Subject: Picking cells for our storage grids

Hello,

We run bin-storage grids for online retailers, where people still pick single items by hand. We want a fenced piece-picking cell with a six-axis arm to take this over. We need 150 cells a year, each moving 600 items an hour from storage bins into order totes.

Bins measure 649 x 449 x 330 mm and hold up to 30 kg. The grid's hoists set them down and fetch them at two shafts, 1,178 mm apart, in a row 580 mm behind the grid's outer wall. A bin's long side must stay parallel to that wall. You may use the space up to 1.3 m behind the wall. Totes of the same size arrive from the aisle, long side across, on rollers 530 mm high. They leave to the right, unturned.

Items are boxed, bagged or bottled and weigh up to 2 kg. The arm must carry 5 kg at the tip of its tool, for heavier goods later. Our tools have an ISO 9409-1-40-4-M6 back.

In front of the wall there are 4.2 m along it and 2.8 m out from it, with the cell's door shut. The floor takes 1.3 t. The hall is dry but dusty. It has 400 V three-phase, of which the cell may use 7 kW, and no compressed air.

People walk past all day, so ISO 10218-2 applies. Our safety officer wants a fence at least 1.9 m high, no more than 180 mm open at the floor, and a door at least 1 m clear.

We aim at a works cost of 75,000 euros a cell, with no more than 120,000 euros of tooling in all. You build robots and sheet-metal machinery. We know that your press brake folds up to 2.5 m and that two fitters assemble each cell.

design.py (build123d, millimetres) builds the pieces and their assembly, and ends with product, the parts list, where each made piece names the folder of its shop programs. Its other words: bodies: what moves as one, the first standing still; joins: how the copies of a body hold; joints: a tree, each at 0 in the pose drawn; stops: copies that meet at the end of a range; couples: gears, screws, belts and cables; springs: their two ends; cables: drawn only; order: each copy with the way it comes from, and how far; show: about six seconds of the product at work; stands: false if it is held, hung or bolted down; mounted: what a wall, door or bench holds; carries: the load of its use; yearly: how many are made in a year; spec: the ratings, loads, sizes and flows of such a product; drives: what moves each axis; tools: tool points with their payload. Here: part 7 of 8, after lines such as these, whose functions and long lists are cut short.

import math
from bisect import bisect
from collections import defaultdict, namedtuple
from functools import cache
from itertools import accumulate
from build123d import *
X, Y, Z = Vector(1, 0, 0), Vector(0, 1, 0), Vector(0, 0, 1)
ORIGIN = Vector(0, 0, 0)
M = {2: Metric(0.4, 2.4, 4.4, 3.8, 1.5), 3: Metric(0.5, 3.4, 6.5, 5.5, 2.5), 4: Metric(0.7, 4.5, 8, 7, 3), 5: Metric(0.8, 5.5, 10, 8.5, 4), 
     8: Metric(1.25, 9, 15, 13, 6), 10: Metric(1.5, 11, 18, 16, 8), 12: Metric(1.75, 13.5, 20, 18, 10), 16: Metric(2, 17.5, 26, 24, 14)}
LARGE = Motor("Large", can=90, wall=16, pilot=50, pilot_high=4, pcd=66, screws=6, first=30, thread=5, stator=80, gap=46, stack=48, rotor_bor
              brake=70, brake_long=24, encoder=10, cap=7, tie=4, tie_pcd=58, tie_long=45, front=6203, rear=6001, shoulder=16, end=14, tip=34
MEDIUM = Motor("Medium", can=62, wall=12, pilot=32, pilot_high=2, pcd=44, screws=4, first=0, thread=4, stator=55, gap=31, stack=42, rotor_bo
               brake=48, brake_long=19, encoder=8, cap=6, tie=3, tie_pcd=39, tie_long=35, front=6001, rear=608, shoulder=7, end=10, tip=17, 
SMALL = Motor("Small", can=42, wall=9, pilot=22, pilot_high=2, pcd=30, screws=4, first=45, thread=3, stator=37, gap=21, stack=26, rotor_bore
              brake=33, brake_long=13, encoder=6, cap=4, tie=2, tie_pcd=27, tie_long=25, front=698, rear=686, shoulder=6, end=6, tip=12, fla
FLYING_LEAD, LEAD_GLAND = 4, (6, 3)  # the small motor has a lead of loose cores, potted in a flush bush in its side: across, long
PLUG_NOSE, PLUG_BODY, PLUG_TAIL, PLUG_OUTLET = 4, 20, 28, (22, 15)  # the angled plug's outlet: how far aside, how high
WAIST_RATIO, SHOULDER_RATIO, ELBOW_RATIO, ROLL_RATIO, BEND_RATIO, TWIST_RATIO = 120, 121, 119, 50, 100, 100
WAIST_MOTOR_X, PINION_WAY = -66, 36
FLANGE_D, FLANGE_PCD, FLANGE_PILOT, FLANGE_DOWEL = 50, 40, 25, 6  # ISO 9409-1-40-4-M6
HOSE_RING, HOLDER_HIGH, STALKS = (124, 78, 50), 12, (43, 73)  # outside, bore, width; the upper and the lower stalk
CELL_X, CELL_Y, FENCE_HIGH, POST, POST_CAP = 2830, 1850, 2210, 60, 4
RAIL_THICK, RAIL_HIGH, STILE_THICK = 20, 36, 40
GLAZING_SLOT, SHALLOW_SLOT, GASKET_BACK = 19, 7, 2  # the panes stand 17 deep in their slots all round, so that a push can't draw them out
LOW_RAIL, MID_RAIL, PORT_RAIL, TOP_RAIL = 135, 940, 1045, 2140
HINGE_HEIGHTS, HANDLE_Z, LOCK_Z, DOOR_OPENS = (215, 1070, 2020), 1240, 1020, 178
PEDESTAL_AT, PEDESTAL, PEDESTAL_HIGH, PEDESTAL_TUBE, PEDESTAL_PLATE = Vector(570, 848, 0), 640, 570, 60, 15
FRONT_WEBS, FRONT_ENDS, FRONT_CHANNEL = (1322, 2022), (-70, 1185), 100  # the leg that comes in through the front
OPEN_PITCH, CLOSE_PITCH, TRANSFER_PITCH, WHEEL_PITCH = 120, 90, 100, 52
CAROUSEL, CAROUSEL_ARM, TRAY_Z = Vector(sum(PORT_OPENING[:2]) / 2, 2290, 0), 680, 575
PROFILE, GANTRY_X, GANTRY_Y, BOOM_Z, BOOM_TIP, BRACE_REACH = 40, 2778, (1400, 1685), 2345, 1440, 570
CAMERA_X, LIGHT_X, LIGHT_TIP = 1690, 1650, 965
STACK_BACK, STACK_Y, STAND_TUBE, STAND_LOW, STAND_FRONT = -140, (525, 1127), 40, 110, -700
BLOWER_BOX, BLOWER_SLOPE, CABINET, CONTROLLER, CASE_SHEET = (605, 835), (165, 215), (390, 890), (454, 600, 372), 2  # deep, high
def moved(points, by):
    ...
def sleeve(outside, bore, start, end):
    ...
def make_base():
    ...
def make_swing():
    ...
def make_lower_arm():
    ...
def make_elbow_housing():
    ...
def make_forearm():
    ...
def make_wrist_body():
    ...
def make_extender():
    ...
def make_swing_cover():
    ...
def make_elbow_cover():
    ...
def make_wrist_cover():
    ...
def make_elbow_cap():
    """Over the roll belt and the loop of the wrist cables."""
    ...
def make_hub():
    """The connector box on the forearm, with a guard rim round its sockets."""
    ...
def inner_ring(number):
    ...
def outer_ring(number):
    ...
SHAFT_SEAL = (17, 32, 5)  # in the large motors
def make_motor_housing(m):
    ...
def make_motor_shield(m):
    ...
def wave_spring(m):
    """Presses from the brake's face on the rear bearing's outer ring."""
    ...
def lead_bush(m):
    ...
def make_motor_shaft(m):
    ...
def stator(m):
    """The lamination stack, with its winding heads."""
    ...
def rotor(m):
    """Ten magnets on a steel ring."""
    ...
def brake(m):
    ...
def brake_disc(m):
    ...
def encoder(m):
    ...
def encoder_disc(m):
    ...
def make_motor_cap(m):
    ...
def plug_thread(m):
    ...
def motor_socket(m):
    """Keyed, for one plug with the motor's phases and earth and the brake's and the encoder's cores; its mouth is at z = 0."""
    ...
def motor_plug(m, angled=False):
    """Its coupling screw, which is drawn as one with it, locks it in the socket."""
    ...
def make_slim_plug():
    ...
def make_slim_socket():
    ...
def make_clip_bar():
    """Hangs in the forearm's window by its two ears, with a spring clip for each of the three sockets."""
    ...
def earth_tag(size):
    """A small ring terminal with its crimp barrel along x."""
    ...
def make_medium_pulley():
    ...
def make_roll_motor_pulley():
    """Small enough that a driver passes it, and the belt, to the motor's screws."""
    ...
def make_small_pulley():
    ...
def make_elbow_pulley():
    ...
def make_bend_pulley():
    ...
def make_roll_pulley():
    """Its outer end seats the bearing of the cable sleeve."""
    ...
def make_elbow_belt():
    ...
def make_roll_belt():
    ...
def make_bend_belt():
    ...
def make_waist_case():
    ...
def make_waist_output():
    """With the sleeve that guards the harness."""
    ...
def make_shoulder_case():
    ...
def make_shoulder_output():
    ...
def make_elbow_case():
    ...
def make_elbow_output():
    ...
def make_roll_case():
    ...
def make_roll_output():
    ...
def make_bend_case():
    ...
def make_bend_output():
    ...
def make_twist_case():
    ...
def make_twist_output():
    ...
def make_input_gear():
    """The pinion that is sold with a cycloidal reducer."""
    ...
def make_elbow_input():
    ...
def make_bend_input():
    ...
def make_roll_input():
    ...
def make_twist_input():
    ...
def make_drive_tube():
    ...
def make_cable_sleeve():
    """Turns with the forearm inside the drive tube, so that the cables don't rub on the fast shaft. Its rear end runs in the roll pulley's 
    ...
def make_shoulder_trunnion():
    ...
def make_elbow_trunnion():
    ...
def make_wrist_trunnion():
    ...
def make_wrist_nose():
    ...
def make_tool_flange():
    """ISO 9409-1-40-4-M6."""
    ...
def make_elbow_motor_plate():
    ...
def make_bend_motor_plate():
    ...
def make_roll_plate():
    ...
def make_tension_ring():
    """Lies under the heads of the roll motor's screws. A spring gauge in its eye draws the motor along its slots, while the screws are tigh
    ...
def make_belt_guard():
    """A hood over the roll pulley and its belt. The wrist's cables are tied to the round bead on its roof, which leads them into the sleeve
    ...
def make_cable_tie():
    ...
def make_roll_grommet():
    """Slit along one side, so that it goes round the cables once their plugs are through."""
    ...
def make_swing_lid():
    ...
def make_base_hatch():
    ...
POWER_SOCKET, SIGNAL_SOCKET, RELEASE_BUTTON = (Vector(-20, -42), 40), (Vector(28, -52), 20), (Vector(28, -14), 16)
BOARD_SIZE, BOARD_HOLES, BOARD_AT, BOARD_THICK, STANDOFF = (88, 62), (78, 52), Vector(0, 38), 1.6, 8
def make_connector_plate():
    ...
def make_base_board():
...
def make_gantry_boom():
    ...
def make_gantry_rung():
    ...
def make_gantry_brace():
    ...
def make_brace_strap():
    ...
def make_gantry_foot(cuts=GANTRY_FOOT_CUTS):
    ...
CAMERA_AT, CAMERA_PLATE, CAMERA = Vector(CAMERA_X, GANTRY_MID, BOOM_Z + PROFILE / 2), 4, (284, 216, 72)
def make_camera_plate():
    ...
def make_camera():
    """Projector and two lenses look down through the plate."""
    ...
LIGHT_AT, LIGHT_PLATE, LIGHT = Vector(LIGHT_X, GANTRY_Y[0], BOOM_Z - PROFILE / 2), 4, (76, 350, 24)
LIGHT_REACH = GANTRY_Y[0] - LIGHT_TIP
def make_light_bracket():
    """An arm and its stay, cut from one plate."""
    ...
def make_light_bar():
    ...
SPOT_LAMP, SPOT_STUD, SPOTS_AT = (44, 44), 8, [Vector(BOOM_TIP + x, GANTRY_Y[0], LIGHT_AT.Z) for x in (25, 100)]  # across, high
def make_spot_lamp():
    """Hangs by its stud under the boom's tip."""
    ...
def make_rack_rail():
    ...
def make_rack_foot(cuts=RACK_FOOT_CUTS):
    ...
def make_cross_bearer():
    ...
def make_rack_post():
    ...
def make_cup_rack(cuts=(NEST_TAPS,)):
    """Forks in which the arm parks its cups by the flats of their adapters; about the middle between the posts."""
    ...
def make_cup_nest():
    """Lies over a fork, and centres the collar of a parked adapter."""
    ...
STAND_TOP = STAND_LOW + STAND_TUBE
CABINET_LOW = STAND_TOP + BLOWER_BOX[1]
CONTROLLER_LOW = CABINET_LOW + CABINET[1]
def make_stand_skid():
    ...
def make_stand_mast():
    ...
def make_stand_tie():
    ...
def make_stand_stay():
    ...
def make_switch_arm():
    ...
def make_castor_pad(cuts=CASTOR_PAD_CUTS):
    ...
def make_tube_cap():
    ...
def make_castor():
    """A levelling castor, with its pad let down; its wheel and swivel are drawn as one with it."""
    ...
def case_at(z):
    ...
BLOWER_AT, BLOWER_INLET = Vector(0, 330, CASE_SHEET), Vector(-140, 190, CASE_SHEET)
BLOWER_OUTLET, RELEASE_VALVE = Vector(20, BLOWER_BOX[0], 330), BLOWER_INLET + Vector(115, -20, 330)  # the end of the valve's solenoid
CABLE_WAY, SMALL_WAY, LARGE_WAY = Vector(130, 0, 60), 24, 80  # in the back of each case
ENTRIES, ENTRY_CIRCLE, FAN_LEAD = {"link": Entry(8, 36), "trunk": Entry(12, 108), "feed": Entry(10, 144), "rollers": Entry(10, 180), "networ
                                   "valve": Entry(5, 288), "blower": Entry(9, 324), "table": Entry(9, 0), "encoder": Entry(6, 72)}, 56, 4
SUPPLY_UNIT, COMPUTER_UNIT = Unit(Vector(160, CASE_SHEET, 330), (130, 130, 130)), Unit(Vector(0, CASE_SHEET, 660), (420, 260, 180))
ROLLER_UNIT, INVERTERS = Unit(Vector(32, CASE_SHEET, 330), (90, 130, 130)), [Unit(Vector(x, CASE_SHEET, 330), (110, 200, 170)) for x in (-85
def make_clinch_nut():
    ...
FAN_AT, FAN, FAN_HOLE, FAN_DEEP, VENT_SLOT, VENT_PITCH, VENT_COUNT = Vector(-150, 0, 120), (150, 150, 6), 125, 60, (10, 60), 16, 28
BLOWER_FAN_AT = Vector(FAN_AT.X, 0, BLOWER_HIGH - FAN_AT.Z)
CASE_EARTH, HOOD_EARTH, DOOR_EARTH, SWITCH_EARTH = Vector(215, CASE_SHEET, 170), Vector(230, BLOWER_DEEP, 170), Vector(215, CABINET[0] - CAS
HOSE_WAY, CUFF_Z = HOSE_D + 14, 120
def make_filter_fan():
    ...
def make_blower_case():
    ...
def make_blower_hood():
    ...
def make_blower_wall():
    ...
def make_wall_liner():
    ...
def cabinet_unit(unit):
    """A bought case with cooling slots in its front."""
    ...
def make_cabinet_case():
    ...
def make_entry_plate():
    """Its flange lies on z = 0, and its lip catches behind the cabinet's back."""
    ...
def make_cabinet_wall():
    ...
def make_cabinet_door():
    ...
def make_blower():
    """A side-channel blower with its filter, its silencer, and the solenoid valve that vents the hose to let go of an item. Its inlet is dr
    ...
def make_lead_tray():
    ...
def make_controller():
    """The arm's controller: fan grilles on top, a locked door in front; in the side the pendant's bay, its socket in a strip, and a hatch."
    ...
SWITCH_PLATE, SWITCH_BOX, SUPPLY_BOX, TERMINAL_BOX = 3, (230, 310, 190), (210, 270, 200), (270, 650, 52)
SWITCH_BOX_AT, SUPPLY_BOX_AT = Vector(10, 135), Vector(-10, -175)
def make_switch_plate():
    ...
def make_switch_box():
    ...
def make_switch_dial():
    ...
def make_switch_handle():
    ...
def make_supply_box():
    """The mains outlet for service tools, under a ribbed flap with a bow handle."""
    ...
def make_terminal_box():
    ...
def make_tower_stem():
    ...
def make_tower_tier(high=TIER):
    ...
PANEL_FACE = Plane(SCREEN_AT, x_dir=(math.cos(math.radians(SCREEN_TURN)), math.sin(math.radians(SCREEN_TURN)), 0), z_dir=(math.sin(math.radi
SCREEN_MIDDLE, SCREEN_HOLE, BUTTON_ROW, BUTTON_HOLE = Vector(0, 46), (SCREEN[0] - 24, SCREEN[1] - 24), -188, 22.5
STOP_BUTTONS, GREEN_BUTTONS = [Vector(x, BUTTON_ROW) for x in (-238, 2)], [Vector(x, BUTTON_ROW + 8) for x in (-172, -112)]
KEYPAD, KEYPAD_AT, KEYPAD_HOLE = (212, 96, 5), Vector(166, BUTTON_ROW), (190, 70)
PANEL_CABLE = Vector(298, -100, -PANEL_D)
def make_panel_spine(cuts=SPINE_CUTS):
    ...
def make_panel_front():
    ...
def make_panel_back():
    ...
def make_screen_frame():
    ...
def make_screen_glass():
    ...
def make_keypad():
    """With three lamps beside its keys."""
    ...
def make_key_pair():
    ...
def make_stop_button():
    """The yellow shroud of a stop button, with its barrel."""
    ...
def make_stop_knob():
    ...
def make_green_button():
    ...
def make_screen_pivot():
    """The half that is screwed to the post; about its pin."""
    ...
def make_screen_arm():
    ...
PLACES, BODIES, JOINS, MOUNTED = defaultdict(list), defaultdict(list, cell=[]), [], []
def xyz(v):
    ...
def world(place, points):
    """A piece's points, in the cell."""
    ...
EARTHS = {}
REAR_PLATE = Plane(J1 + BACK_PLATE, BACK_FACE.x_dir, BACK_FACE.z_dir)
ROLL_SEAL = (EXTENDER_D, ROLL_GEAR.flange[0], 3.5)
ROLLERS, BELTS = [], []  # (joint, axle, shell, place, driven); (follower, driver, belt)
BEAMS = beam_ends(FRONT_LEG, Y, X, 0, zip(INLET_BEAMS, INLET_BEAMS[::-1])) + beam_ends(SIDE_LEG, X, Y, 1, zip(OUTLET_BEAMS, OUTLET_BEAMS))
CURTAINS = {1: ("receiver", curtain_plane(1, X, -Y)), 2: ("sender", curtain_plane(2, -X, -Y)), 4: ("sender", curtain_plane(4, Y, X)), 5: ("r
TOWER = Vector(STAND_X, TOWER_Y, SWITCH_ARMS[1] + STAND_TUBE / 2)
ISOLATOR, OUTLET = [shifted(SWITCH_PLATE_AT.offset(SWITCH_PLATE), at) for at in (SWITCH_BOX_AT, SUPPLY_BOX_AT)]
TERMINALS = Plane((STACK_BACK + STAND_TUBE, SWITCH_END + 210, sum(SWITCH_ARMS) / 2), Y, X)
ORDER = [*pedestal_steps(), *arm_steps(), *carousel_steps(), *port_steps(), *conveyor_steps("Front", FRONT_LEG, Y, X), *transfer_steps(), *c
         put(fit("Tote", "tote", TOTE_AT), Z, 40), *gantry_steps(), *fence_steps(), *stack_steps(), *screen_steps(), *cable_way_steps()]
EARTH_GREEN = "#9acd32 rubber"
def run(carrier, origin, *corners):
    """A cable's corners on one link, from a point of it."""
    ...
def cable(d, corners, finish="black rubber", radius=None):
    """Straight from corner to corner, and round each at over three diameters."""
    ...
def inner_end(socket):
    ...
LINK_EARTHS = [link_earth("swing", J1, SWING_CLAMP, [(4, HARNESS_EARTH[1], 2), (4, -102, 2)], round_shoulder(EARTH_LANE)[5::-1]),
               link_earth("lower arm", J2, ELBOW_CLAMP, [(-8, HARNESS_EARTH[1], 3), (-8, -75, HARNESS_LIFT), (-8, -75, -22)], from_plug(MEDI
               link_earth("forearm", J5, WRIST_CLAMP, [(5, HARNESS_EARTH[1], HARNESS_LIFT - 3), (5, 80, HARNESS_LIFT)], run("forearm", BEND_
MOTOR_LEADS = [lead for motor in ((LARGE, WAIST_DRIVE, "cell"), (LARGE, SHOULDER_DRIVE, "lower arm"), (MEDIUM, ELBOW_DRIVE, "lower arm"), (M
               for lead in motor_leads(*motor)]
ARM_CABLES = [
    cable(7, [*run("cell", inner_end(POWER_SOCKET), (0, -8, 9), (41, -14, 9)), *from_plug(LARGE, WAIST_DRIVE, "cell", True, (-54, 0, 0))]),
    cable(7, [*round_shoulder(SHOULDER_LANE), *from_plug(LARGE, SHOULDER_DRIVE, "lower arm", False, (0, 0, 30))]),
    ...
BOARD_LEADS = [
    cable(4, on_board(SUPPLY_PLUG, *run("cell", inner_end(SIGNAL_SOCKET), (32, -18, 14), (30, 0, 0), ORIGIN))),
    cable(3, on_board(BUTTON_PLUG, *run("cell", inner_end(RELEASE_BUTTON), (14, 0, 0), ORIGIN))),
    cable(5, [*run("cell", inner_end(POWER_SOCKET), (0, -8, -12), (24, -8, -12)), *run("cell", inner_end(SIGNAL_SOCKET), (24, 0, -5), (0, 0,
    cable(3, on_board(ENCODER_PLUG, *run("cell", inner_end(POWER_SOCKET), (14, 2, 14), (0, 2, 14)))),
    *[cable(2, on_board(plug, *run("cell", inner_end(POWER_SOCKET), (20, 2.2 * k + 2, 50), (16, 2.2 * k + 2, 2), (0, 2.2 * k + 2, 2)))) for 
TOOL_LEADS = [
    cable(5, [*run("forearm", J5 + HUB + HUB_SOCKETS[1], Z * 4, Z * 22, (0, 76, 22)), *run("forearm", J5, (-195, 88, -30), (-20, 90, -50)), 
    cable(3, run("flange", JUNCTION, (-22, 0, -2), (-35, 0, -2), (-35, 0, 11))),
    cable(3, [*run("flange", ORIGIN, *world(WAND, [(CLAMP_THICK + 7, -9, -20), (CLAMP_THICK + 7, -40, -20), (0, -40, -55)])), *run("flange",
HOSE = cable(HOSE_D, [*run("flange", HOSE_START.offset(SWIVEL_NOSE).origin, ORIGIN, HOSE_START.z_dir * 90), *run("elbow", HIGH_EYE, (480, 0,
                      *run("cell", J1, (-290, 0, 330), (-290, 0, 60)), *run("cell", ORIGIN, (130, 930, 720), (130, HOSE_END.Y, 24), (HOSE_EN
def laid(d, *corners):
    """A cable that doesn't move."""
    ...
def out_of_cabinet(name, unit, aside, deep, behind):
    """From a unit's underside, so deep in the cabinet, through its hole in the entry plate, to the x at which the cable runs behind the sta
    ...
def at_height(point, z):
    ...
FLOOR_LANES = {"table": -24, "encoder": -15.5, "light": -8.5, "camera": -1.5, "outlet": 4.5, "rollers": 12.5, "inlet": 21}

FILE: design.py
def floor_run(start, d, name, end_x):
    """Down to the floor, under the fence, and through both ducts round the pedestal and along the port's front."""
    x, y = DUCT_X + FLOOR_LANES[name], DUCT_Y - FLOOR_LANES[name]
    return [at_height(start, d / 2), Vector(x, start.Y, d / 2), Vector(x, y, d / 2), Vector(end_x, y, d / 2)]


def arm_lead(d, socket, mouth):
    """From the controller's back, under the fence, through the duct over the other cables, and under the pedestal's cleat to a socket of the base."""
    end = REAR_PLATE.from_local_coords(socket[0] + Z * mouth)
    y, low, top, edge = end.Y, d / 2 + 10, PEDESTAL_HIGH + d / 2 + 1, PEDESTAL_AT.X - PEDESTAL / 2 - 40
    return laid(d, (STACK_BACK, y, CONTROLLER_LOW + 110), (-42, y, CONTROLLER_LOW + 110), (-42, y, low), (edge, y, low), (edge, y, top), (418, y, top), (418, y, end.Z), end)


def up_the_gantry(k, name):
    """From the terminal box into an upright's slot, and along the slot under its boom."""
    start, y, x, z, gap = under_terminals(66 - 16 * k), GANTRY_Y[k], GANTRY_X - PROFILE / 2, BOOM_Z - PROFILE / 2, 14 - 8 * k
    floor = floor_run(start, 6, name, x - 80)
    return [start, *floor, (x - gap, floor[-1].Y, 45), (x - gap, y, 45), (x - gap, y, 100), (x + 5.7, y, 160), (x + 5.7, y, z - 70), (x - 70, y, z + 5.7), (2090, y, z + 5.7), (2030, y, z - 16)]


def trunk(name, unit, aside, deep, behind, y):
    """From the cabinet along the stack's back, and up into the terminal box."""
    way = out_of_cabinet(name, unit, aside, deep, behind)
    return laid(ENTRIES[name].d, *way, (behind, y, way[-1].Z), (behind, y, TERMINALS.origin.Z - TERMINAL_BOX[1] / 2))


def between_units(d, first, second, x=None):
    """Inside the cabinet: sideways to a unit's neighbour, or at x down from the computer."""
    if x is None:
        return laid(d, *world(IN_CABINET, [(unit.at.X + side * unit.size[0] / 2, 60, SUPPLY_UNIT.at.Z - 40) for unit, side in ((first, -1), (second, 1))]))
    return laid(d, *world(IN_CABINET, [(x, 60, unit.at.Z + side * unit.size[1] / 2) for unit, side in ((first, -1), (second, 1))]))


def muting_lead(k, post):
    """From a muting sensor's back into the side of its curtain's receiver."""
    sensor, curtain = BEAMS[k][0], CURTAINS[post][1]
    start = sensor.from_local_coords((-MUTING_EYE[0] / 2, 0, 12 + 10 * (k % 2)))
    side = math.copysign(CURTAIN[0] / 2, curtain.to_local_coords(start).X - CURTAIN_BEAM)
    corner, end = [at_height(p, start.Z) for p in world(curtain, [(curtain.to_local_coords(start).X, 0, 7), (CURTAIN_BEAM + side, 0, 7)])]
    return laid(4, start, corner, end)


def roller_end(roller):
    """The underside of a motor roller's axle, beside the far web."""
    place = roller[3]
    return place.origin + place.z_dir * (span(FRONT_LEG if "front" in roller[0] else SIDE_LEG) - 2.5) - Z * 6.3


def roller_lead(roller, card, lane=0):
    """Straight down into the card under it, or along the web into the card's end."""
    start, long = roller_end(roller), ZONE_CARD[0] / 2
    off = start.Y - card.origin.Y
    if abs(off) < long:
        return laid(4, start, at_height(start, card.origin.Z + ZONE_CARD[1] / 2))
    return laid(4, start, at_height(start, card.origin.Z + lane), Vector(start.X - 8, card.origin.Y + math.copysign(long, off), card.origin.Z + lane))


def into_card(card, aside, z):
    """From a height up into a card's underside."""
    end = card.from_local_coords((aside, 0, ZONE_CARD[2] - 7)) - Z * ZONE_CARD[1] / 2
    return [at_height(end, z), end]


def under_terminals(x):
    return TERMINALS.from_local_coords((x, -TERMINAL_BOX[1] / 2, 26))


def under_curtain(post):
    """From the floor up into a curtain's lower end."""
    end = CURTAINS[post][1].from_local_coords((CURTAIN_BEAM, 0, 9)) - Z * CURTAIN[1] / 2
    return [at_height(end, 2), end]


def into_rail(post):
    """From a curtain's side into the free slot of the rail over its opening."""
    under = MID_RAIL - RAIL_HIGH / 2
    return [at_height(CURTAINS[post][1].from_local_coords((out, 0, across)), under + z) for out, across, z in ((CURTAIN_BEAM - CURTAIN[0] / 2, 9, -40), (0, 25, -26), (0, 70, SHALLOW_SLOT / 2))]


def earth_wire(sheet, *corners):
    """From a sheet's lug to the earth terminal of the unit that it houses."""
    lug = EARTHS[sheet]
    return cable(4, run("cell", ORIGIN, lug.origin, lug.origin + lug.x_dir * 16, *corners), EARTH_GREEN)


def panel_lead(d, *corners):
    return run("screen", ORIGIN, *world(PANEL_FACE, [Vector(p) - Z * d for p in corners]))


def panel_cable(d, z, aside, *inside):
    """From the terminal box, in a loop past the pivot, through the panel's back."""
    start = TERMINALS.from_local_coords((-TERMINAL_BOX[0] / 2, z, 14))
    return cable(d, [*run("cell", start, ORIGIN, -Y * 60, (-30, -150, -70)), *panel_lead(0, PANEL_CABLE + Vector(0, aside, -80), *inside)])


FEED, LINK = out_of_cabinet("feed", SUPPLY_UNIT, 35, 110, -80), out_of_cabinet("link", COMPUTER_UNIT, 200, 150, -86)
TO_BLOWER, TO_TABLE = out_of_cabinet("blower", INVERTERS[0], 0, 122, -86), out_of_cabinet("table", INVERTERS[1], 0, 136, -72)
TO_VALVE, TO_ENCODER = out_of_cabinet("valve", COMPUTER_UNIT, 120, 172, -96), out_of_cabinet("encoder", COMPUTER_UNIT, 170, 142, -56)
TABLE_MOTOR = CAROUSEL + Vector(240, 0, SPIDER_Z - 157)
OUTLET_FEED, ROLLER_FEED, INLET_FEED, ESCAPE_FEED = [under_terminals(x) for x in (34, 14, -6, -60)]
DRIVEN = [roller for roller in ROLLERS if roller[4]]
SIDE_ROLLER, ESCAPE_END = roller_end(DRIVEN[-1]), ESCAPE_AT.from_local_coords((0, -ESCAPE[1] / 2, 12))
IN_CABINET, IN_BLOWER = case_at(CABINET_LOW), case_at(STAND_TOP)
FAN_PLUG, BLOWER_FAN_PLUG = moved([FAN_AT, BLOWER_FAN_AT], Vector(FAN_HOLE / 2, 30, 0))
BUTTON_CHAIN = [STOP_BUTTONS[1], *GREEN_BUTTONS[::-1], STOP_BUTTONS[0]]
CELL_CABLES = [
    laid(16, at_height(ISOLATOR.origin + Vector(-20, 210), 0), *world(ISOLATOR, [(-210, -120, 20), (-SWITCH_BOX[0] / 2, -120, 20)])),
    laid(9, *world(ISOLATOR, [(0, -SWITCH_BOX[1] / 2, 100), (0, SUPPLY_BOX_AT.Y - SWITCH_BOX_AT.Y + SUPPLY_BOX[1] / 2, 100)])),
    laid(10, *world(ISOLATOR, [(-80, SWITCH_BOX[1] / 2, 50), (-80, 215, 50), (ISOLATOR.origin.Y - STACK_Y[0] - 1, 215, 50)])),
    laid(10, *FEED, (FEED[-1].X, 485, FEED[-1].Z), (FEED[-1].X, 485, ISOLATOR.origin.Z - 60), *world(ISOLATOR, [(-255, -60, 50), (-SWITCH_BOX[0] / 2, -60, 50)])),
    trunk("trunk", SUPPLY_UNIT, -35, 96, -60, 434), trunk("rollers", ROLLER_UNIT, 0, 80, -60, 414), trunk("network", COMPUTER_UNIT, 60, 150, -80, 434), trunk("safety", COMPUTER_UNIT, 90, 162, -60, 396),
    laid(8, *LINK, at_height(LINK[-1], CONTROLLER_LOW + 30), (STACK_BACK, LINK[-1].Y, CONTROLLER_LOW + 30)),
    laid(9, *TO_BLOWER, *world(IN_BLOWER, [(CABLE_WAY.X + 4, y, z) for y, z in ((-54, CABLE_WAY.Z), (150, CABLE_WAY.Z), (150, 192), (240, 192))])),
    laid(5, *TO_VALVE, *world(IN_BLOWER, [*moved([-Y * 44, Y * 60], CABLE_WAY + Vector(-3, 0, 6)), (CABLE_WAY.X - 3, 60, RELEASE_VALVE.Z), RELEASE_VALVE + X * 40, RELEASE_VALVE])),
    laid(9, *TO_TABLE, *floor_run(TO_TABLE[-1], 9, "table", TABLE_MOTOR.X), at_height(TABLE_MOTOR, 4.5), TABLE_MOTOR),
    laid(6, *TO_ENCODER, (TO_ENCODER[-1].X, 940, 600), *floor_run(Vector(TO_ENCODER[-1].X, 940), 6, "encoder", CAROUSEL.X), *moved([Vector(0, -50, 3 - TABLE_ENCODER.Z), -Y * 50, ORIGIN], CAROUSEL + TABLE_ENCODER)),
    *[between_units(6, *pair) for pair in ((SUPPLY_UNIT, ROLLER_UNIT), (ROLLER_UNIT, INVERTERS[0]), INVERTERS)],
    *[between_units(6, COMPUTER_UNIT, unit, unit.at.X + aside) for unit, aside in ((SUPPLY_UNIT, 0), (ROLLER_UNIT, 0), (INVERTERS[0], 0), (INVERTERS[1], 30))],
    *[arm_lead(*lead, mouth) for lead, mouth in zip(ARM_LEADS, (12, 8))],
    *[muting_lead(k, post) for k, post in enumerate((1, 1, 5, 5))],
    laid(6, *up_the_gantry(0, "light"), (LIGHT_X, GANTRY_Y[0] - 30, LIGHT_AT.Z - 16), (LIGHT_X, LIGHT_TIP + LIGHT[1], LIGHT_AT.Z - 16)),
    laid(4, *moved([ORIGIN, -X * 30], LIGHT_AT + Vector(-LIGHT[0] / 2, LIGHT[1] - LIGHT_REACH - 20, -16)), *moved([-Y * 30, ORIGIN], SPOTS_AT[1] + Vector(0, -SPOT_LAMP[0] / 2, -26))),
    laid(4, *[at + Vector(side * SPOT_LAMP[0] / 2, 0, -26) for at, side in zip(SPOTS_AT, (1, -1))]),
    laid(6, *up_the_gantry(1, "camera"), (2010, GANTRY_MID + 80, BOOM_Z - 36), (2010, GANTRY_MID, CAMERA_AT.Z + 16), (CAMERA_X + CAMERA[0] / 2, GANTRY_MID, CAMERA_AT.Z + 16)),
    laid(10, ROLLER_FEED, *floor_run(ROLLER_FEED, 10, "rollers", CARDS[1].origin.X - 17), *into_card(CARDS[1], 30, 5)),
    laid(8, *[card.from_local_coords((end * ZONE_CARD[0] / 2, 0, 12)) for card, end in zip(CARDS, (1, -1))]),
    *[roller_lead(roller, CARDS[k > 2], 10 - 20 * (k == 6)) for k, roller in enumerate(DRIVEN[:-1])],
    laid(4, *moved([ORIGIN, Vector(0, 0, -28), Vector(0, -42, -60), Vector(0, -42, -104)], SIDE_ROLLER), (SIDE_ROLLER.X, CARDS[0].origin.Y + 60, 395), *into_card(CARDS[0], 60, 395)),
    laid(4, *world(EYE_AT, [(-EYE[0] / 2, 0, 20), (-44, 0, 20)]), (EYE_AT.origin.X - 44, EYE_AT.origin.Y, 395), (EYE_AT.origin.X - 44, CARDS[0].origin.Y, 395), *into_card(CARDS[0], 0, 395)),
    laid(4, INLET_FEED, *floor_run(INLET_FEED, 4, "inlet", FRONT_WEBS[0] + 25), (FRONT_WEBS[0] + 25, 130, 2), (under_curtain(1)[0].X, 130, 2), *under_curtain(1)),
    laid(4, OUTLET_FEED, *floor_run(OUTLET_FEED, 4, "outlet", 2640), (2640, 1150, 2), (CELL_X + CURTAIN_BEAM, 1150, 2), *under_curtain(5)),
    *[laid(4, *into_rail(receiver), *into_rail(sender)[::-1]) for receiver, sender in ((1, 2), (5, 4))],
    laid(4, ESCAPE_FEED, at_height(ESCAPE_FEED, 2), (46, ESCAPE_FEED.Y, 2), (46, ESCAPE_END.Y, 2), (46, ESCAPE_END.Y, 130), at_height(ESCAPE_END, 200), ESCAPE_END),
    laid(4, *world(IN_CABINET, [(SUPPLY_UNIT.at.X - 50, 30, SUPPLY_UNIT.at.Z - SUPPLY_UNIT.size[1] / 2), (SUPPLY_UNIT.at.X - 50, 30, FAN_PLUG.Z), FAN_PLUG])),
    laid(FAN_LEAD, *world(IN_CABINET, [(CABLE_WAY.X, 70, SUPPLY_UNIT.at.Z - SUPPLY_UNIT.size[1] / 2), CABLE_WAY + Y * 70, CABLE_WAY - Y * 30]),
         *world(IN_BLOWER, [CABLE_WAY + Vector(-6, -30, -2), CABLE_WAY + Vector(-6, 30, -2), (CABLE_WAY.X - 6, 30, BLOWER_FAN_PLUG.Z), BLOWER_FAN_PLUG])),
    earth_wire("Cabinet case-1", *world(IN_CABINET, [(CASE_EARTH.X, 20, 240), (CASE_EARTH.X, 20, SUPPLY_UNIT.at.Z - SUPPLY_UNIT.size[1] / 2)])),
    earth_wire("Cabinet door-1", *world(IN_CABINET, [(DOOR_EARTH.X, 340, 420), (DOOR_EARTH.X, 200, 330), (DOOR_EARTH.X, CASE_SHEET + SUPPLY_UNIT.size[2], 330)])),
    earth_wire("Blower case-1", *world(IN_BLOWER, [(200, 60, 330), (200, BLOWER_AT.Y - 10, 330), (200, BLOWER_AT.Y - 10, 281)])),
    earth_wire("Blower hood-1", *world(IN_BLOWER, [(200, 540, 400), (200, BLOWER_AT.Y + 10, 400), (200, BLOWER_AT.Y + 10, 281)])),
    earth_wire("Switch plate-1", *world(ISOLATOR, [(-140, 60, 30), (-SWITCH_BOX[0] / 2, 60, 30)])),
    earth_wire("Connector plate-1", *moved([Vector(30, 18, 30), Vector(22, 12, -6), Vector(0, 12, -6)], inner_end(POWER_SOCKET))),
    laid(5, *world(TERMINALS, [(-TERMINAL_BOX[0] / 2, -290, 40)]), (-60, -46, 1255), (0, -46, 1255), (0, -46, LOCK_Z + LOCK[1] / 2)),
    laid(5, *[TOWER + Vector(x, 0, z) for x, z in ((46, 0), (46, 24), (19, 24))]),
    panel_cable(6, -150, 4, PANEL_CABLE + Vector(0, 4, 30), (SCREEN_HOLE[0] / 2, PANEL_CABLE.Y + 4, -20)),
    panel_cable(4, -170, -4, PANEL_CABLE + Vector(0, -4, 18), (PANEL_CABLE.X, -138, -32), (50, -138, -32), (50, BUTTON_ROW, -22), STOP_BUTTONS[1] + Vector(11, 0, -22)),
    *[cable(3, panel_lead(22, a - X * 11, b + X * 11)) for a, b in zip(BUTTON_CHAIN, BUTTON_CHAIN[1:])],
    cable(4, panel_lead(15, (KEYPAD_AT.X, SCREEN_MIDDLE.Y - SCREEN_HOLE[1] / 2), (KEYPAD_AT.X, BUTTON_ROW + KEYPAD_HOLE[1] / 2)))]
CABLES = [*ARM_CABLES, *MOTOR_LEADS, *LINK_EARTHS, *BOARD_LEADS, *TOOL_LEADS, HOSE, *CELL_CABLES]


# ---------------------------------------------------------------- materials, finishes and bought units
CAST, BAR, SECTION, ALU_SHEET = "aluminium A356", "aluminium 6061-T6", "aluminium 6063-T6", "aluminium 5052-H32"
SHEET, PLATE, SHAFT = "steel DC01", "mild steel S235", "steel C45"
RED, BLACK, DARK, GREY, PALE, WHITE = "#c8161d paint", "#18191b paint", "#2b2c2f paint", "#6f7276 paint", "#b9babd paint", "#f0f0f2 paint"
ANODISED, SILVER = "black anodised", "aluminium"
WAIST_UNIT, SHOULDER_UNIT, ELBOW_UNIT = f"hollow cycloidal reducer size 27, {WAIST_RATIO}:1", f"cycloidal reducer size 25, {SHOULDER_RATIO}:1", f"cycloidal reducer size 11, {ELBOW_RATIO}:1"
ROLL_UNIT, BEND_UNIT, TWIST_UNIT = f"hollow strain wave reducer size 20, {ROLL_RATIO}:1, with crossed roller bearing for 187 N m of tilt", f"flat strain wave reducer size 20, {BEND_RATIO}:1", f"flat strain wave reducer size 17, {TWIST_RATIO}:1"
TABLE_UNIT = "geared motor 400 V 370 W with brake and cam index table of three stops, with absolute encoder and dwell switch"
SLIM_UNIT = "keyed push-pull cable plug and socket 12 mm, 3 + PE + 6 poles, 400 V 3 A"


def made(folder, material, finish, **more):
    return {"folder": folder, "material": material, "finish": finish, **more}


def bought(name, finish, material, grams, **more):
    return {"bought": name, "finish": finish, "material": material, "grams": grams, **more}


def thread(size, start, end, male=False, pitch=None):
    return {"male": male, "d": size, "pitch": pitch or M[size].pitch, "from": xyz(start), "to": xyz(end)}


def tapped(*cuts):
    """The threads of a bought unit's holes."""
    return [thread(cut.size, spot, spot - cut.way * cut.depth) for cut in cuts for spot in cut.spots]


def barrel(size, long=BARREL_LONG):
    return [thread(size, ORIGIN, -Z * long, male=True, pitch=1)]


def plug_threads(m, male):
    return [thread(plug_thread(m), ORIGIN, -Z * (PLUG_NOSE if male else PLUG_NOSE + 1), male, pitch=1)]


def stalk_thread(long):
    return thread(STALK_STUD, Z * (HOLDER_HIGH + long), Z * (HOLDER_HIGH + long + STALK_THREAD), male=True)


def gasket_grams(bay, upper):
    wide, low, high = opening(bay, upper)
    return round((wide + high - low) * (0.27 if upper else 0.26))


def copies(piece, shape):
    return [place * shape for place in PLACES[piece]]


if __name__ == "__main__":
    assembly = Compound(children=[
        *copies("Base", make_base()),  # Base
        *copies("Swing", make_swing()),  # Swing
        *copies("Lower arm", make_lower_arm()),  # Lower arm
        *copies("Elbow housing", make_elbow_housing()),  # Elbow housing
        *copies("Forearm", make_forearm()),  # Forearm
        *copies("Wrist body", make_wrist_body()),  # Wrist body
        *copies("Extender", make_extender()),  # Extender
        *copies("Swing cover", make_swing_cover()),  # Swing cover
        *copies("Elbow cover", make_elbow_cover()),  # Elbow cover
        *copies("Wrist cover", make_wrist_cover()),  # Wrist cover
        *copies("Elbow cap", make_elbow_cap()),  # Elbow cap
        *copies("Connector box", make_hub()),  # Connector box
        *copies("Swing lid", make_swing_lid()),  # Swing lid
        *copies("Base hatch", make_base_hatch()),  # Base hatch
        *copies("Connector plate", make_connector_plate()),  # Connector plate
        *copies("Base board", make_base_board()),  # Base board
        *copies("Shoulder trunnion", make_shoulder_trunnion()),  # Shoulder trunnion
        *copies("Elbow trunnion", make_elbow_trunnion()),  # Elbow trunnion
        *copies("Wrist trunnion", make_wrist_trunnion()),  # Wrist trunnion
        *copies("Drive tube", make_drive_tube()),  # Drive tube
        *copies("Tool flange", make_tool_flange()),  # Tool flange
        *copies("Cable sleeve", make_cable_sleeve()),  # Cable sleeve
        *copies("Wrist nose", make_wrist_nose()),  # Wrist nose
        *copies("Roll plate", make_roll_plate()),  # Roll plate
        *copies("Tension ring", make_tension_ring()),  # Tension ring
        *copies("Belt guard", make_belt_guard()),  # Belt guard
        *copies("Clip bar", make_clip_bar()),  # Clip bar
        *copies("Elbow motor plate", make_elbow_motor_plate()),  # Elbow motor plate
        *copies("Bend motor plate", make_bend_motor_plate()),  # Bend motor plate
        *copies("Large motor housing", make_motor_housing(LARGE)),  # Large motor housing
        *copies("Large motor shield", make_motor_shield(LARGE)),  # Large motor shield
        *copies("Large motor shaft", make_motor_shaft(LARGE)),  # Large motor shaft
        *copies("Large motor cap", make_motor_cap(LARGE)),  # Large motor cap
        *copies("Large bearing spring", wave_spring(LARGE)),  # Large bearing spring
        *copies("Large lead bush", lead_bush(LARGE)),  # Large lead bush
        *copies("Large stator", stator(LARGE)),  # Large stator
        *copies("Large rotor", rotor(LARGE)),  # Large rotor
        *copies("Large brake", brake(LARGE)),  # Large brake
        *copies("Large brake disc", brake_disc(LARGE)),  # Large brake disc
        *copies("Large encoder", encoder(LARGE)),  # Large encoder
        *copies("Large encoder disc", encoder_disc(LARGE)),  # Large encoder disc
        *copies("Large motor socket", motor_socket(LARGE)),  # Large motor socket
        *copies("Large motor plug", motor_plug(LARGE)),  # Large motor plug
        *copies("Large angled plug", motor_plug(LARGE, angled=True)),  # Large angled plug
        *copies("Medium motor housing", make_motor_housing(MEDIUM)),  # Medium motor housing
        *copies("Medium motor shield", make_motor_shield(MEDIUM)),  # Medium motor shield
        *copies("Medium motor shaft", make_motor_shaft(MEDIUM)),  # Medium motor shaft
        *copies("Medium motor cap", make_motor_cap(MEDIUM)),  # Medium motor cap
        *copies("Medium bearing spring", wave_spring(MEDIUM)),  # Medium bearing spring
        *copies("Medium lead bush", lead_bush(MEDIUM)),  # Medium lead bush
        *copies("Medium stator", stator(MEDIUM)),  # Medium stator
        *copies("Medium rotor", rotor(MEDIUM)),  # Medium rotor
        *copies("Medium brake", brake(MEDIUM)),  # Medium brake
        *copies("Medium brake disc", brake_disc(MEDIUM)),  # Medium brake disc
        *copies("Medium encoder", encoder(MEDIUM)),  # Medium encoder
        *copies("Medium encoder disc", encoder_disc(MEDIUM)),  # Medium encoder disc
        *copies("Medium motor socket", motor_socket(MEDIUM)),  # Medium motor socket
        *copies("Medium motor plug", motor_plug(MEDIUM, angled=True)),  # Medium motor plug
        *copies("Small motor housing", make_motor_housing(SMALL)),  # Small motor housing
        *copies("Small motor shield", make_motor_shield(SMALL)),  # Small motor shield
        *copies("Small motor shaft", make_motor_shaft(SMALL)),  # Small motor shaft
        *copies("Small motor cap", make_motor_cap(SMALL)),  # Small motor cap
        *copies("Small bearing spring", wave_spring(SMALL)),  # Small bearing spring
        *copies("Small lead bush", lead_bush(SMALL)),  # Small lead bush
        *copies("Small stator", stator(SMALL)),  # Small stator
        *copies("Small rotor", rotor(SMALL)),  # Small rotor
        *copies("Small brake", brake(SMALL)),  # Small brake
        *copies("Small brake disc", brake_disc(SMALL)),  # Small brake disc
        *copies("Small encoder", encoder(SMALL)),  # Small encoder
        *copies("Small encoder disc", encoder_disc(SMALL)),  # Small encoder disc
        *copies("Small lead gland", sleeve(LEAD_GLAND[0] + 0.2, FLYING_LEAD, 0, LEAD_GLAND[1])),  # Small lead gland
        *copies("Wrist lead plug", make_slim_plug()),  # Wrist lead plug
        *copies("Wrist lead socket", make_slim_socket()),  # Wrist lead socket
        *copies("Waist reducer case", make_waist_case()),  # Waist reducer case
        *copies("Waist reducer output", make_waist_output()),  # Waist reducer output
        *copies("Shoulder reducer case", make_shoulder_case()),  # Shoulder reducer case
        *copies("Shoulder reducer output", make_shoulder_output()),  # Shoulder reducer output
        *copies("Elbow reducer case", make_elbow_case()),  # Elbow reducer case
        *copies("Elbow reducer output", make_elbow_output()),  # Elbow reducer output
        *copies("Roll reducer case", make_roll_case()),  # Roll reducer case
        *copies("Roll reducer output", make_roll_output()),  # Roll reducer output
        *copies("Bend reducer case", make_bend_case()),  # Bend reducer case
        *copies("Bend reducer output", make_bend_output()),  # Bend reducer output
        *copies("Twist reducer case", make_twist_case()),  # Twist reducer case
        *copies("Twist reducer output", make_twist_output()),  # Twist reducer output
        *copies("Waist input gear", make_input_gear()),  # Waist input gear
        *copies("Shoulder input gear", make_input_gear()),  # Shoulder input gear
        *copies("Elbow reducer input", make_elbow_input()),  # Elbow reducer input
        *copies("Roll reducer input", make_roll_input()),  # Roll reducer input
        *copies("Bend reducer input", make_bend_input()),  # Bend reducer input
        *copies("Twist reducer input", make_twist_input()),  # Twist reducer input
        *copies("Medium pulley", make_medium_pulley()),  # Medium pulley
        *copies("Roll motor pulley", make_roll_motor_pulley()),  # Roll motor pulley
        *copies("Small pulley", make_small_pulley()),  # Small pulley
        *copies("Elbow pulley", make_elbow_pulley()),  # Elbow pulley
        *copies("Bend pulley", make_bend_pulley()),  # Bend pulley
        *copies("Roll pulley", make_roll_pulley()),  # Roll pulley
        *copies("Elbow belt", make_elbow_belt()),  # Elbow belt
        *copies("Roll belt", make_roll_belt()),  # Roll belt
        *copies("Bend belt", make_bend_belt()),  # Bend belt
        *copies("Bearing 686 outer ring", outer_ring(686)),  # Bearing 686 outer ring
        *copies("Bearing 686 inner ring", inner_ring(686)),  # Bearing 686 inner ring
        *copies("Bearing 698 outer ring", outer_ring(698)),  # Bearing 698 outer ring
        *copies("Bearing 698 inner ring", inner_ring(698)),  # Bearing 698 inner ring
        *copies("Bearing 608 outer ring", outer_ring(608)),  # Bearing 608 outer ring
        *copies("Bearing 608 inner ring", inner_ring(608)),  # Bearing 608 inner ring
        *copies("Bearing 6001 outer ring", outer_ring(6001)),  # Bearing 6001 outer ring
        *copies("Bearing 6001 inner ring", inner_ring(6001)),  # Bearing 6001 inner ring
        *copies("Bearing 6203 outer ring", outer_ring(6203)),  # Bearing 6203 outer ring
        *copies("Bearing 6203 inner ring", inner_ring(6203)),  # Bearing 6203 inner ring
        *copies("Bearing 6704 outer ring", outer_ring(6704)),  # Bearing 6704 outer ring
        *copies("Bearing 6704 inner ring", inner_ring(6704)),  # Bearing 6704 inner ring
        *copies("Bearing 6805 outer ring", outer_ring(6805)),  # Bearing 6805 outer ring

        *copies("Bearing 6805 inner ring", inner_ring(6805)),  # Bearing 6805 inner ring
        *copies("Bearing 6806 outer ring", outer_ring(6806)),  # Bearing 6806 outer ring
        *copies("Bearing 6806 inner ring", inner_ring(6806)),  # Bearing 6806 inner ring
        *copies("Bearing 6808 outer ring", outer_ring(6808)),  # Bearing 6808 outer ring
        *copies("Bearing 6808 inner ring", inner_ring(6808)),  # Bearing 6808 inner ring
        *copies("Bearing 6816 outer ring", outer_ring(6816)),  # Bearing 6816 outer ring
        *copies("Bearing 6816 inner ring", inner_ring(6816)),  # Bearing 6816 inner ring
        *copies("Shaft seal", lip_seal(*SHAFT_SEAL)),  # Shaft seal
        *copies("Roll seal", lip_seal(*ROLL_SEAL)),  # Roll seal
        *copies("Waist seal", make_waist_seal()),  # Waist seal
        *copies("O-ring 36", o_ring(PINION_WAY)),  # O-ring 36
        *copies("O-ring 50", o_ring(LARGE.pilot)),  # O-ring 50
        *copies("Harness clamp", make_harness_clamp()),  # Harness clamp
        *copies("Cable tie", make_cable_tie()),  # Cable tie
        *copies("Power socket", make_power_socket()),  # Power socket
        *copies("Signal socket", make_signal_socket()),  # Signal socket
        *copies("Release button", make_release_button()),  # Release button
        *copies("Tool socket", make_hub_socket()),  # Tool socket
        *copies("Lock nut M12", lock_nut(12)),  # Lock nut M12
        *copies("Lock nut M16", lock_nut(16)),  # Lock nut M16
        *copies("Lock nut M20", lock_nut(20)),  # Lock nut M20
        *copies("Lock nut M22", lock_nut(22)),  # Lock nut M22
        *copies("Lock nut M40", lock_nut(40)),  # Lock nut M40
        *copies("Standoff", sleeve(4.2, 3, 0, STANDOFF)),  # Standoff
        *copies("Flange dowel", dowel(FLANGE_DOWEL, 10)),  # Flange dowel
        *copies("Dowel 3x8", dowel(3, 8)),  # Dowel 3x8
        *copies("Dowel 4x12", stepped_dowel(4, 12)),  # Dowel 4x12
        *copies("Dowel 6x16", dowel(6, 16)),  # Dowel 6x16
        *copies("Dowel 10x20", dowel(10, 20)),  # Dowel 10x20
        *copies("Dog screw", make_dog_screw()),  # Dog screw
        *copies("Earth stud", make_earth_stud()),  # Earth stud
        *copies("Earth lug", make_earth_lug()),  # Earth lug
        *copies("Earth tag M3", earth_tag(3)),  # Earth tag M3
        *copies("Earth tag M4", earth_tag(4)),  # Earth tag M4
        *copies("Nut M6", nylon_nut(6)),  # Nut M6
        *copies("Nut M8", nylon_nut(8)),  # Nut M8
        *copies("Washer M16", sleeve(30, 17, 0, 3)),  # Washer M16
        *copies("Washer M12", sleeve(24, 13, 0, 2.5)),  # Washer M12
        *copies("Washer M8", washer(*WASHER_M8)),  # Washer M8
        *copies("Upper holder base", make_holder_base()),  # Upper holder base
        *copies("Upper holder stalk", holder_stalk(STALKS[0])),  # Upper holder stalk
        *copies("Lower holder base", make_holder_base()),  # Lower holder base
        *copies("Lower holder stalk", holder_stalk(STALKS[1])),  # Lower holder stalk
        *copies("Hose ring", make_hose_ring()),  # Hose ring
        *copies("Tool bracket", make_tool_bracket()),  # Tool bracket
        *copies("Wand clamp", make_wand_clamp()),  # Wand clamp
        *copies("Wand sleeve", make_wand_sleeve()),  # Wand sleeve
        *copies("Wand tube", make_wand_tube()),  # Wand tube
        *copies("Stop collar", make_stop_collar()),  # Stop collar
        *copies("Cup coupling", make_cup_coupling()),  # Cup coupling
        *copies("Coupling magnet", washer(*MAGNET)),  # Coupling magnet
        *copies("Cup adapter", make_cup_adapter()),  # Cup adapter
        *copies("Wand piston", make_wand_piston()),  # Wand piston
        *copies("Wand spring", make_wand_spring()),  # Wand spring
        *copies("Wand bush", make_wand_bush()),  # Wand bush
        *copies("Piston magnet", make_piston_magnet()),  # Piston magnet
        *copies("Suction cup", make_suction_cup()),  # Suction cup
        *copies("Hose swivel", make_hose_swivel()),  # Hose swivel
        *copies("Hose clip", make_hose_clip()),  # Hose clip
        *copies("Load cell", make_load_cell()),  # Load cell
        *copies("Vacuum sensor", make_vacuum_sensor()),  # Vacuum sensor
        *copies("Gauge tube", make_gauge_tube()),  # Gauge tube
        *copies("Stroke sensor", make_stroke_sensor()),  # Stroke sensor
        *copies("Pedestal foot", make_pedestal_foot()),  # Pedestal foot
        *copies("Pedestal leg", make_pedestal_leg()),  # Pedestal leg
        *copies("Pedestal rail", make_pedestal_rail()),  # Pedestal rail
        *copies("Pedestal top", make_pedestal_top()),  # Pedestal top
        *copies("Riser flange", make_riser_flange()),  # Riser flange
        *copies("Riser tube", make_riser_tube()),  # Riser tube
        *copies("Riser top", make_riser_top()),  # Riser top
        *copies("Leg plate", make_leg_plate()),  # Leg plate
        *copies("Conveyor leg", make_conveyor_leg()),  # Conveyor leg
        *copies("Front tie", make_front_tie()),  # Front tie
        *copies("Side tie", make_side_tie()),  # Side tie
        *copies("Front channel", make_front_channel()),  # Front channel
        *copies("Side channel", make_side_channel()),  # Side channel
        *copies("Pedestal panel", make_pedestal_panel()),  # Pedestal panel
        *copies("Cable cleat", make_cable_cleat()),  # Cable cleat
        *copies("Door duct", floor_duct(DOOR_DUCT)),  # Door duct
        *copies("Port duct", floor_duct(PORT_DUCT)),  # Port duct
        *copies("Transfer deck", make_transfer_deck()),  # Transfer deck
        *copies("Front roller axle", roller_axle(FRONT_LEG)),  # Front roller axle
        *copies("Front roller shell", roller_shell(FRONT_LEG)),  # Front roller shell
        *copies("Front motor roller axle", roller_axle(FRONT_LEG, 44)),  # Front motor roller axle
        *copies("Front motor roller shell", roller_shell(FRONT_LEG)),  # Front motor roller shell
        *copies("Side roller axle", roller_axle(SIDE_LEG)),  # Side roller axle
        *copies("Side roller shell", roller_shell(SIDE_LEG)),  # Side roller shell
        *copies("Side motor roller axle", roller_axle(SIDE_LEG, 44)),  # Side motor roller axle
        *copies("Side motor roller shell", roller_shell(SIDE_LEG)),  # Side motor roller shell
        *copies("Left transfer roller axle", roller_axle(FRONT_LEG, 27)),  # Left transfer roller axle
        *copies("Left transfer roller shell", transfer_shell(1)),  # Left transfer roller shell
        *copies("Right transfer roller axle", roller_axle(FRONT_LEG, 27)),  # Right transfer roller axle
        *copies("Right transfer roller shell", transfer_shell(-1)),  # Right transfer roller shell
        *copies("Roller belt 120", roller_belt(OPEN_PITCH)),  # Roller belt 120
        *copies("Roller belt 90", roller_belt(CLOSE_PITCH)),  # Roller belt 90
        *copies("Zone card", make_zone_card()),  # Zone card
        *copies("Photo eye", make_photo_eye()),  # Photo eye
        *copies("Muting sensor", make_muting_sensor()),  # Muting sensor
        *copies("Muting reflector", make_muting_reflector()),  # Muting reflector
        *copies("Tote", make_bin()),  # Tote
        *copies("Bin", make_bin()),  # Bin
        *copies("Port side", make_port_side()),  # Port side
        *copies("Port front", make_port_front()),  # Port front
        *copies("Port ledge", make_port_ledge()),  # Port ledge
        *copies("Port door", make_port_door()),  # Port door
        *copies("Port top", make_port_top()),  # Port top
        *copies("Port bezel", make_port_bezel()),  # Port bezel
        *copies("Port apron", make_port_apron()),  # Port apron
        *copies("Port lid", make_port_lid()),  # Port lid
        *copies("Port filler", make_port_filler()),  # Port filler
        *copies("Kick plate", make_kick_plate()),  # Kick plate
        *copies("Fence skirt", make_fence_skirt()),  # Fence skirt
        *copies("Skirt shoe", make_skirt_shoe()),  # Skirt shoe
        *copies("Spider", make_spider()),  # Spider
        *copies("Carousel arm", make_carousel_arm()),  # Carousel arm
        *copies("Bin tray", make_bin_tray()),  # Bin tray
        *copies("Tray stop", make_tray_stop()),  # Tray stop
        *copies("Tray boss", make_tray_boss()),  # Tray boss
        *copies("Arm pad", make_arm_pad()),  # Arm pad
        *copies("Slewing outer ring", make_slewing_outer()),  # Slewing outer ring
        *copies("Slewing inner ring", make_slewing_inner()),  # Slewing inner ring
        *copies("Tray pulley", make_tray_pulley()),  # Tray pulley
        *copies("Centre pulley", make_centre_pulley()),  # Centre pulley
        *copies("Tray belt", make_tray_belt()),  # Tray belt
        *copies("Wide washer", washer(*WIDE_WASHER)),  # Wide washer
        *copies("Port bearer", make_port_bearer()),  # Port bearer
        *copies("Cross bearer", make_cross_bearer()),  # Cross bearer
        *copies("Index table case", make_table_case()),  # Index table case
        *copies("Index table flange", make_table_flange()),  # Index table flange
        *copies("Rack rail", make_rack_rail()),  # Rack rail
        *copies("Rack post", make_rack_post()),  # Rack post
        *copies("Rack foot", make_rack_foot()),  # Rack foot
        *copies("Gantry upright", make_gantry_upright()),  # Gantry upright
        *copies("Gantry boom", make_gantry_boom()),  # Gantry boom
        *copies("Gantry rung", make_gantry_rung()),  # Gantry rung
        *copies("Gantry brace", make_gantry_brace()),  # Gantry brace
        *copies("Latch post", make_latch_post()),  # Latch post
        *copies("Hinge post", make_hinge_post()),  # Hinge post
        *copies("Line post", make_line_post()),  # Line post
        *copies("Corner post", make_corner_post()),  # Corner post
        *copies("Hinge stile", make_hinge_stile()),  # Hinge stile
        *copies("Latch stile", make_latch_stile()),  # Latch stile
        *copies("Cup rack", make_cup_rack()),  # Cup rack
        *copies("Cup nest", make_cup_nest()),  # Cup nest
        *copies("Brace strap", make_brace_strap()),  # Brace strap
        *copies("Camera plate", make_camera_plate()),  # Camera plate
        *copies("Light bracket", make_light_bracket()),  # Light bracket
        *copies("Gantry foot", make_gantry_foot()),  # Gantry foot
        *copies("Camera", make_camera()),  # Camera
        *copies("Light bar", make_light_bar()),  # Light bar
        *copies("Spot lamp", make_spot_lamp()),  # Spot lamp
        *copies("Slot connector M6", make_rail_anchor()),  # Slot connector M6
        *copies("Slot connector M8", make_central_connector()),  # Slot connector M8
        *copies("Cone screw", make_cone_screw()),  # Cone screw
        *copies("Slot nut", make_slot_nut()),  # Slot nut
        *copies("Post foot", make_post_foot()),  # Post foot
        *copies("Post cap", make_post_cap()),  # Post cap
        *copies("Door rail", make_rail("Door")),  # Door rail
        *copies("Door pane", make_pane("Door")),  # Door pane
        *copies("Door pane gasket", make_pane_gasket("Door")),  # Door pane gasket
        *copies("Door panel", make_panel("Door")),  # Door panel
        *copies("Door panel gasket", make_panel_gasket("Door")),  # Door panel gasket
        *copies("Inlet rail", make_rail("Inlet")),  # Inlet rail
        *copies("Inlet pane", make_pane("Inlet")),  # Inlet pane
        *copies("Inlet pane gasket", make_pane_gasket("Inlet")),  # Inlet pane gasket
        *copies("Corner rail", make_rail("Corner")),  # Corner rail
        *copies("Corner pane", make_pane("Corner")),  # Corner pane
        *copies("Corner pane gasket", make_pane_gasket("Corner")),  # Corner pane gasket
        *copies("Corner panel", make_panel("Corner")),  # Corner panel
        *copies("Corner panel gasket", make_panel_gasket("Corner")),  # Corner panel gasket
        *copies("Short rail", make_rail("Short")),  # Short rail
        *copies("Short pane", make_pane("Short")),  # Short pane
        *copies("Short pane gasket", make_pane_gasket("Short")),  # Short pane gasket
        *copies("Short panel", make_panel("Short")),  # Short panel
        *copies("Short panel gasket", make_panel_gasket("Short")),  # Short panel gasket
        *copies("Outlet rail", make_rail("Outlet")),  # Outlet rail
        *copies("Outlet pane", make_pane("Outlet")),  # Outlet pane
        *copies("Outlet pane gasket", make_pane_gasket("Outlet")),  # Outlet pane gasket
        *copies("End rail", make_rail("End")),  # End rail
        *copies("End pane", make_pane("End")),  # End pane
        *copies("End pane gasket", make_pane_gasket("End")),  # End pane gasket
        *copies("End panel", make_panel("End")),  # End panel
        *copies("End panel gasket", make_panel_gasket("End")),  # End panel gasket
        *copies("Port rail", make_rail("Port")),  # Port rail
        *copies("Port pane", make_pane("Port")),  # Port pane
        *copies("Port pane gasket", make_pane_gasket("Port")),  # Port pane gasket
        *copies("Long rail", make_rail("Long")),  # Long rail
        *copies("Long pane", make_pane("Long")),  # Long pane
        *copies("Long pane gasket", make_pane_gasket("Long")),  # Long pane gasket
        *copies("Long panel", make_panel("Long")),  # Long panel
        *copies("Long panel gasket", make_panel_gasket("Long")),  # Long panel gasket
        *copies("Post leaf", make_post_leaf()),  # Post leaf
        *copies("Door leaf", make_door_leaf()),  # Door leaf
        *copies("Door handle", make_door_handle()),  # Door handle
        *copies("Guard lock", make_guard_lock()),  # Guard lock
        *copies("Escape button", make_escape_button()),  # Escape button
        *copies("Curtain sender", make_light_curtain()),  # Curtain sender
        *copies("Curtain receiver", make_light_curtain()),  # Curtain receiver
        *copies("Stand skid", make_stand_skid()),  # Stand skid
        *copies("Stand mast", make_stand_mast()),  # Stand mast
        *copies("Stand tie", make_stand_tie()),  # Stand tie
        *copies("Stand stay", make_stand_stay()),  # Stand stay
        *copies("Switch arm", make_switch_arm()),  # Switch arm
        *copies("Switch plate", make_switch_plate()),  # Switch plate
        *copies("Blower case", make_blower_case()),  # Blower case
        *copies("Blower wall", make_blower_wall()),  # Blower wall
        *copies("Wall liner", make_wall_liner()),  # Wall liner
        *copies("Blower hood", make_blower_hood()),  # Blower hood
        *copies("Cabinet case", make_cabinet_case()),  # Cabinet case
        *copies("Cabinet wall", make_cabinet_wall()),  # Cabinet wall
        *copies("Cabinet door", make_cabinet_door()),  # Cabinet door
        *copies("Castor pad", make_castor_pad()),  # Castor pad
        *copies("Tube cap", make_tube_cap()),  # Tube cap
        *copies("Castor", make_castor()),  # Castor
        *copies("Clinch nut", make_clinch_nut()),  # Clinch nut
        *copies("Mast washer", washer(*MAST_WASHER)),  # Mast washer
        *copies("Blower", make_blower()),  # Blower
        *copies("Controller", make_controller()),  # Controller
        *copies("Lead tray", make_lead_tray()),  # Lead tray
        *copies("Switch box", make_switch_box()),  # Switch box
        *copies("Switch dial", make_switch_dial()),  # Switch dial
        *copies("Switch handle", make_switch_handle()),  # Switch handle
        *copies("Supply box", make_supply_box()),  # Supply box
        *copies("Terminal box", make_terminal_box()),  # Terminal box
        *copies("Tower stem", make_tower_stem()),  # Tower stem
        *copies("Tower green tier", make_tower_tier()),  # Tower green tier
        *copies("Tower yellow tier", make_tower_tier()),  # Tower yellow tier
        *copies("Tower red tier", make_tower_tier()),  # Tower red tier
        *copies("Tower buzzer", make_tower_tier()),  # Tower buzzer
        *copies("Roll grommet", make_roll_grommet()),  # Roll grommet
        *copies("Small grommet", grommet(SMALL_WAY, CASE_SHEET)),  # Small grommet
        *copies("Large grommet", make_entry_plate()),  # Large grommet
        *copies("Hose grommet", grommet(HOSE_WAY, CASE_SHEET)),  # Hose grommet
        *copies("Filter fan", make_filter_fan()),  # Filter fan
        *copies("Power supply", cabinet_unit(SUPPLY_UNIT)),  # Power supply
        *copies("Roller supply", cabinet_unit(ROLLER_UNIT)),  # Roller supply
        *copies("Inverter", cabinet_unit(INVERTERS[0])),  # Inverter
        *copies("Cell computer", cabinet_unit(COMPUTER_UNIT)),  # Cell computer
        *copies("Panel front", make_panel_front()),  # Panel front
        *copies("Panel back", make_panel_back()),  # Panel back
        *copies("Panel spine", make_panel_spine()),  # Panel spine
        *copies("Screen frame", make_screen_frame()),  # Screen frame
        *copies("Screen glass", make_screen_glass()),  # Screen glass
        *copies("Keypad", make_keypad()),  # Keypad
        *copies("Key pair", make_key_pair()),  # Key pair
        *copies("Stop button", make_stop_button()),  # Stop button
        *copies("Stop knob", make_stop_knob()),  # Stop knob
        *copies("Green button", make_green_button()),  # Green button
        *copies("Screen pivot", make_screen_pivot()),  # Screen pivot
        *copies("Screen arm", make_screen_arm()),  # Screen arm
        *copies("Sheet screw 9.5", sheet_screw(9.5)),  # Sheet screw 9.5
        *copies("Screw M2x25", screw(2, 25)),  # Screw M2x25
        *copies("Screw M3x5", screw(3, 5)),  # Screw M3x5
        *copies("Screw M3x10", screw(3, 10)),  # Screw M3x10
        *copies("Screw M3x16", screw(3, 16)),  # Screw M3x16
        *copies("Screw M3x25", screw(3, 25)),  # Screw M3x25
        *copies("Screw M3x35", screw(3, 35)),  # Screw M3x35
        *copies("Screw M4x12", screw(4, 12)),  # Screw M4x12
        *copies("Screw M4x16", screw(4, 16)),  # Screw M4x16
        *copies("Screw M4x45", screw(4, 45)),  # Screw M4x45
        *copies("Screw M5x16", screw(5, 16)),  # Screw M5x16
        *copies("Screw M5x20", screw(5, 20)),  # Screw M5x20
        *copies("Screw M5x25", screw(5, 25)),  # Screw M5x25
        *copies("Screw M5x50", screw(5, 50)),  # Screw M5x50
        *copies("Screw M6x16", screw(6, 16)),  # Screw M6x16
        *copies("Screw M6x25", screw(6, 25)),  # Screw M6x25
        *copies("Screw M6x40", screw(6, 40)),  # Screw M6x40
        *copies("Screw M6x50", screw(6, 50)),  # Screw M6x50
        *copies("Screw M8x16", screw(8, 16)),  # Screw M8x16
        *copies("Screw M8x20", screw(8, 20)),  # Screw M8x20
        *copies("Screw M8x30", screw(8, 30)),  # Screw M8x30
        *copies("Screw M8x65", screw(8, 65)),  # Screw M8x65
        *copies("Screw M10x30", screw(10, 30)),  # Screw M10x30
        *copies("Screw M10x60", screw(10, 60)),  # Screw M10x60
        *copies("Screw M12x30", screw(12, 30)),  # Screw M12x30
        *copies("Screw M12x100", screw(12, 100)),  # Screw M12x100
        *copies("Screw M16x45", screw(16, 45)),  # Screw M16x45
        *copies("Button screw M3x8", screw(3, 8, "ISO7380")),  # Button screw M3x8
        *copies("Button screw M4x6", screw(4, 6, "ISO7380")),  # Button screw M4x6
        *copies("Button screw M4x8", screw(4, 8, "ISO7380")),  # Button screw M4x8
        *copies("Button screw M4x10", screw(4, 10, "ISO7380")),  # Button screw M4x10
        *copies("Button screw M4x12", screw(4, 12, "ISO7380")),  # Button screw M4x12
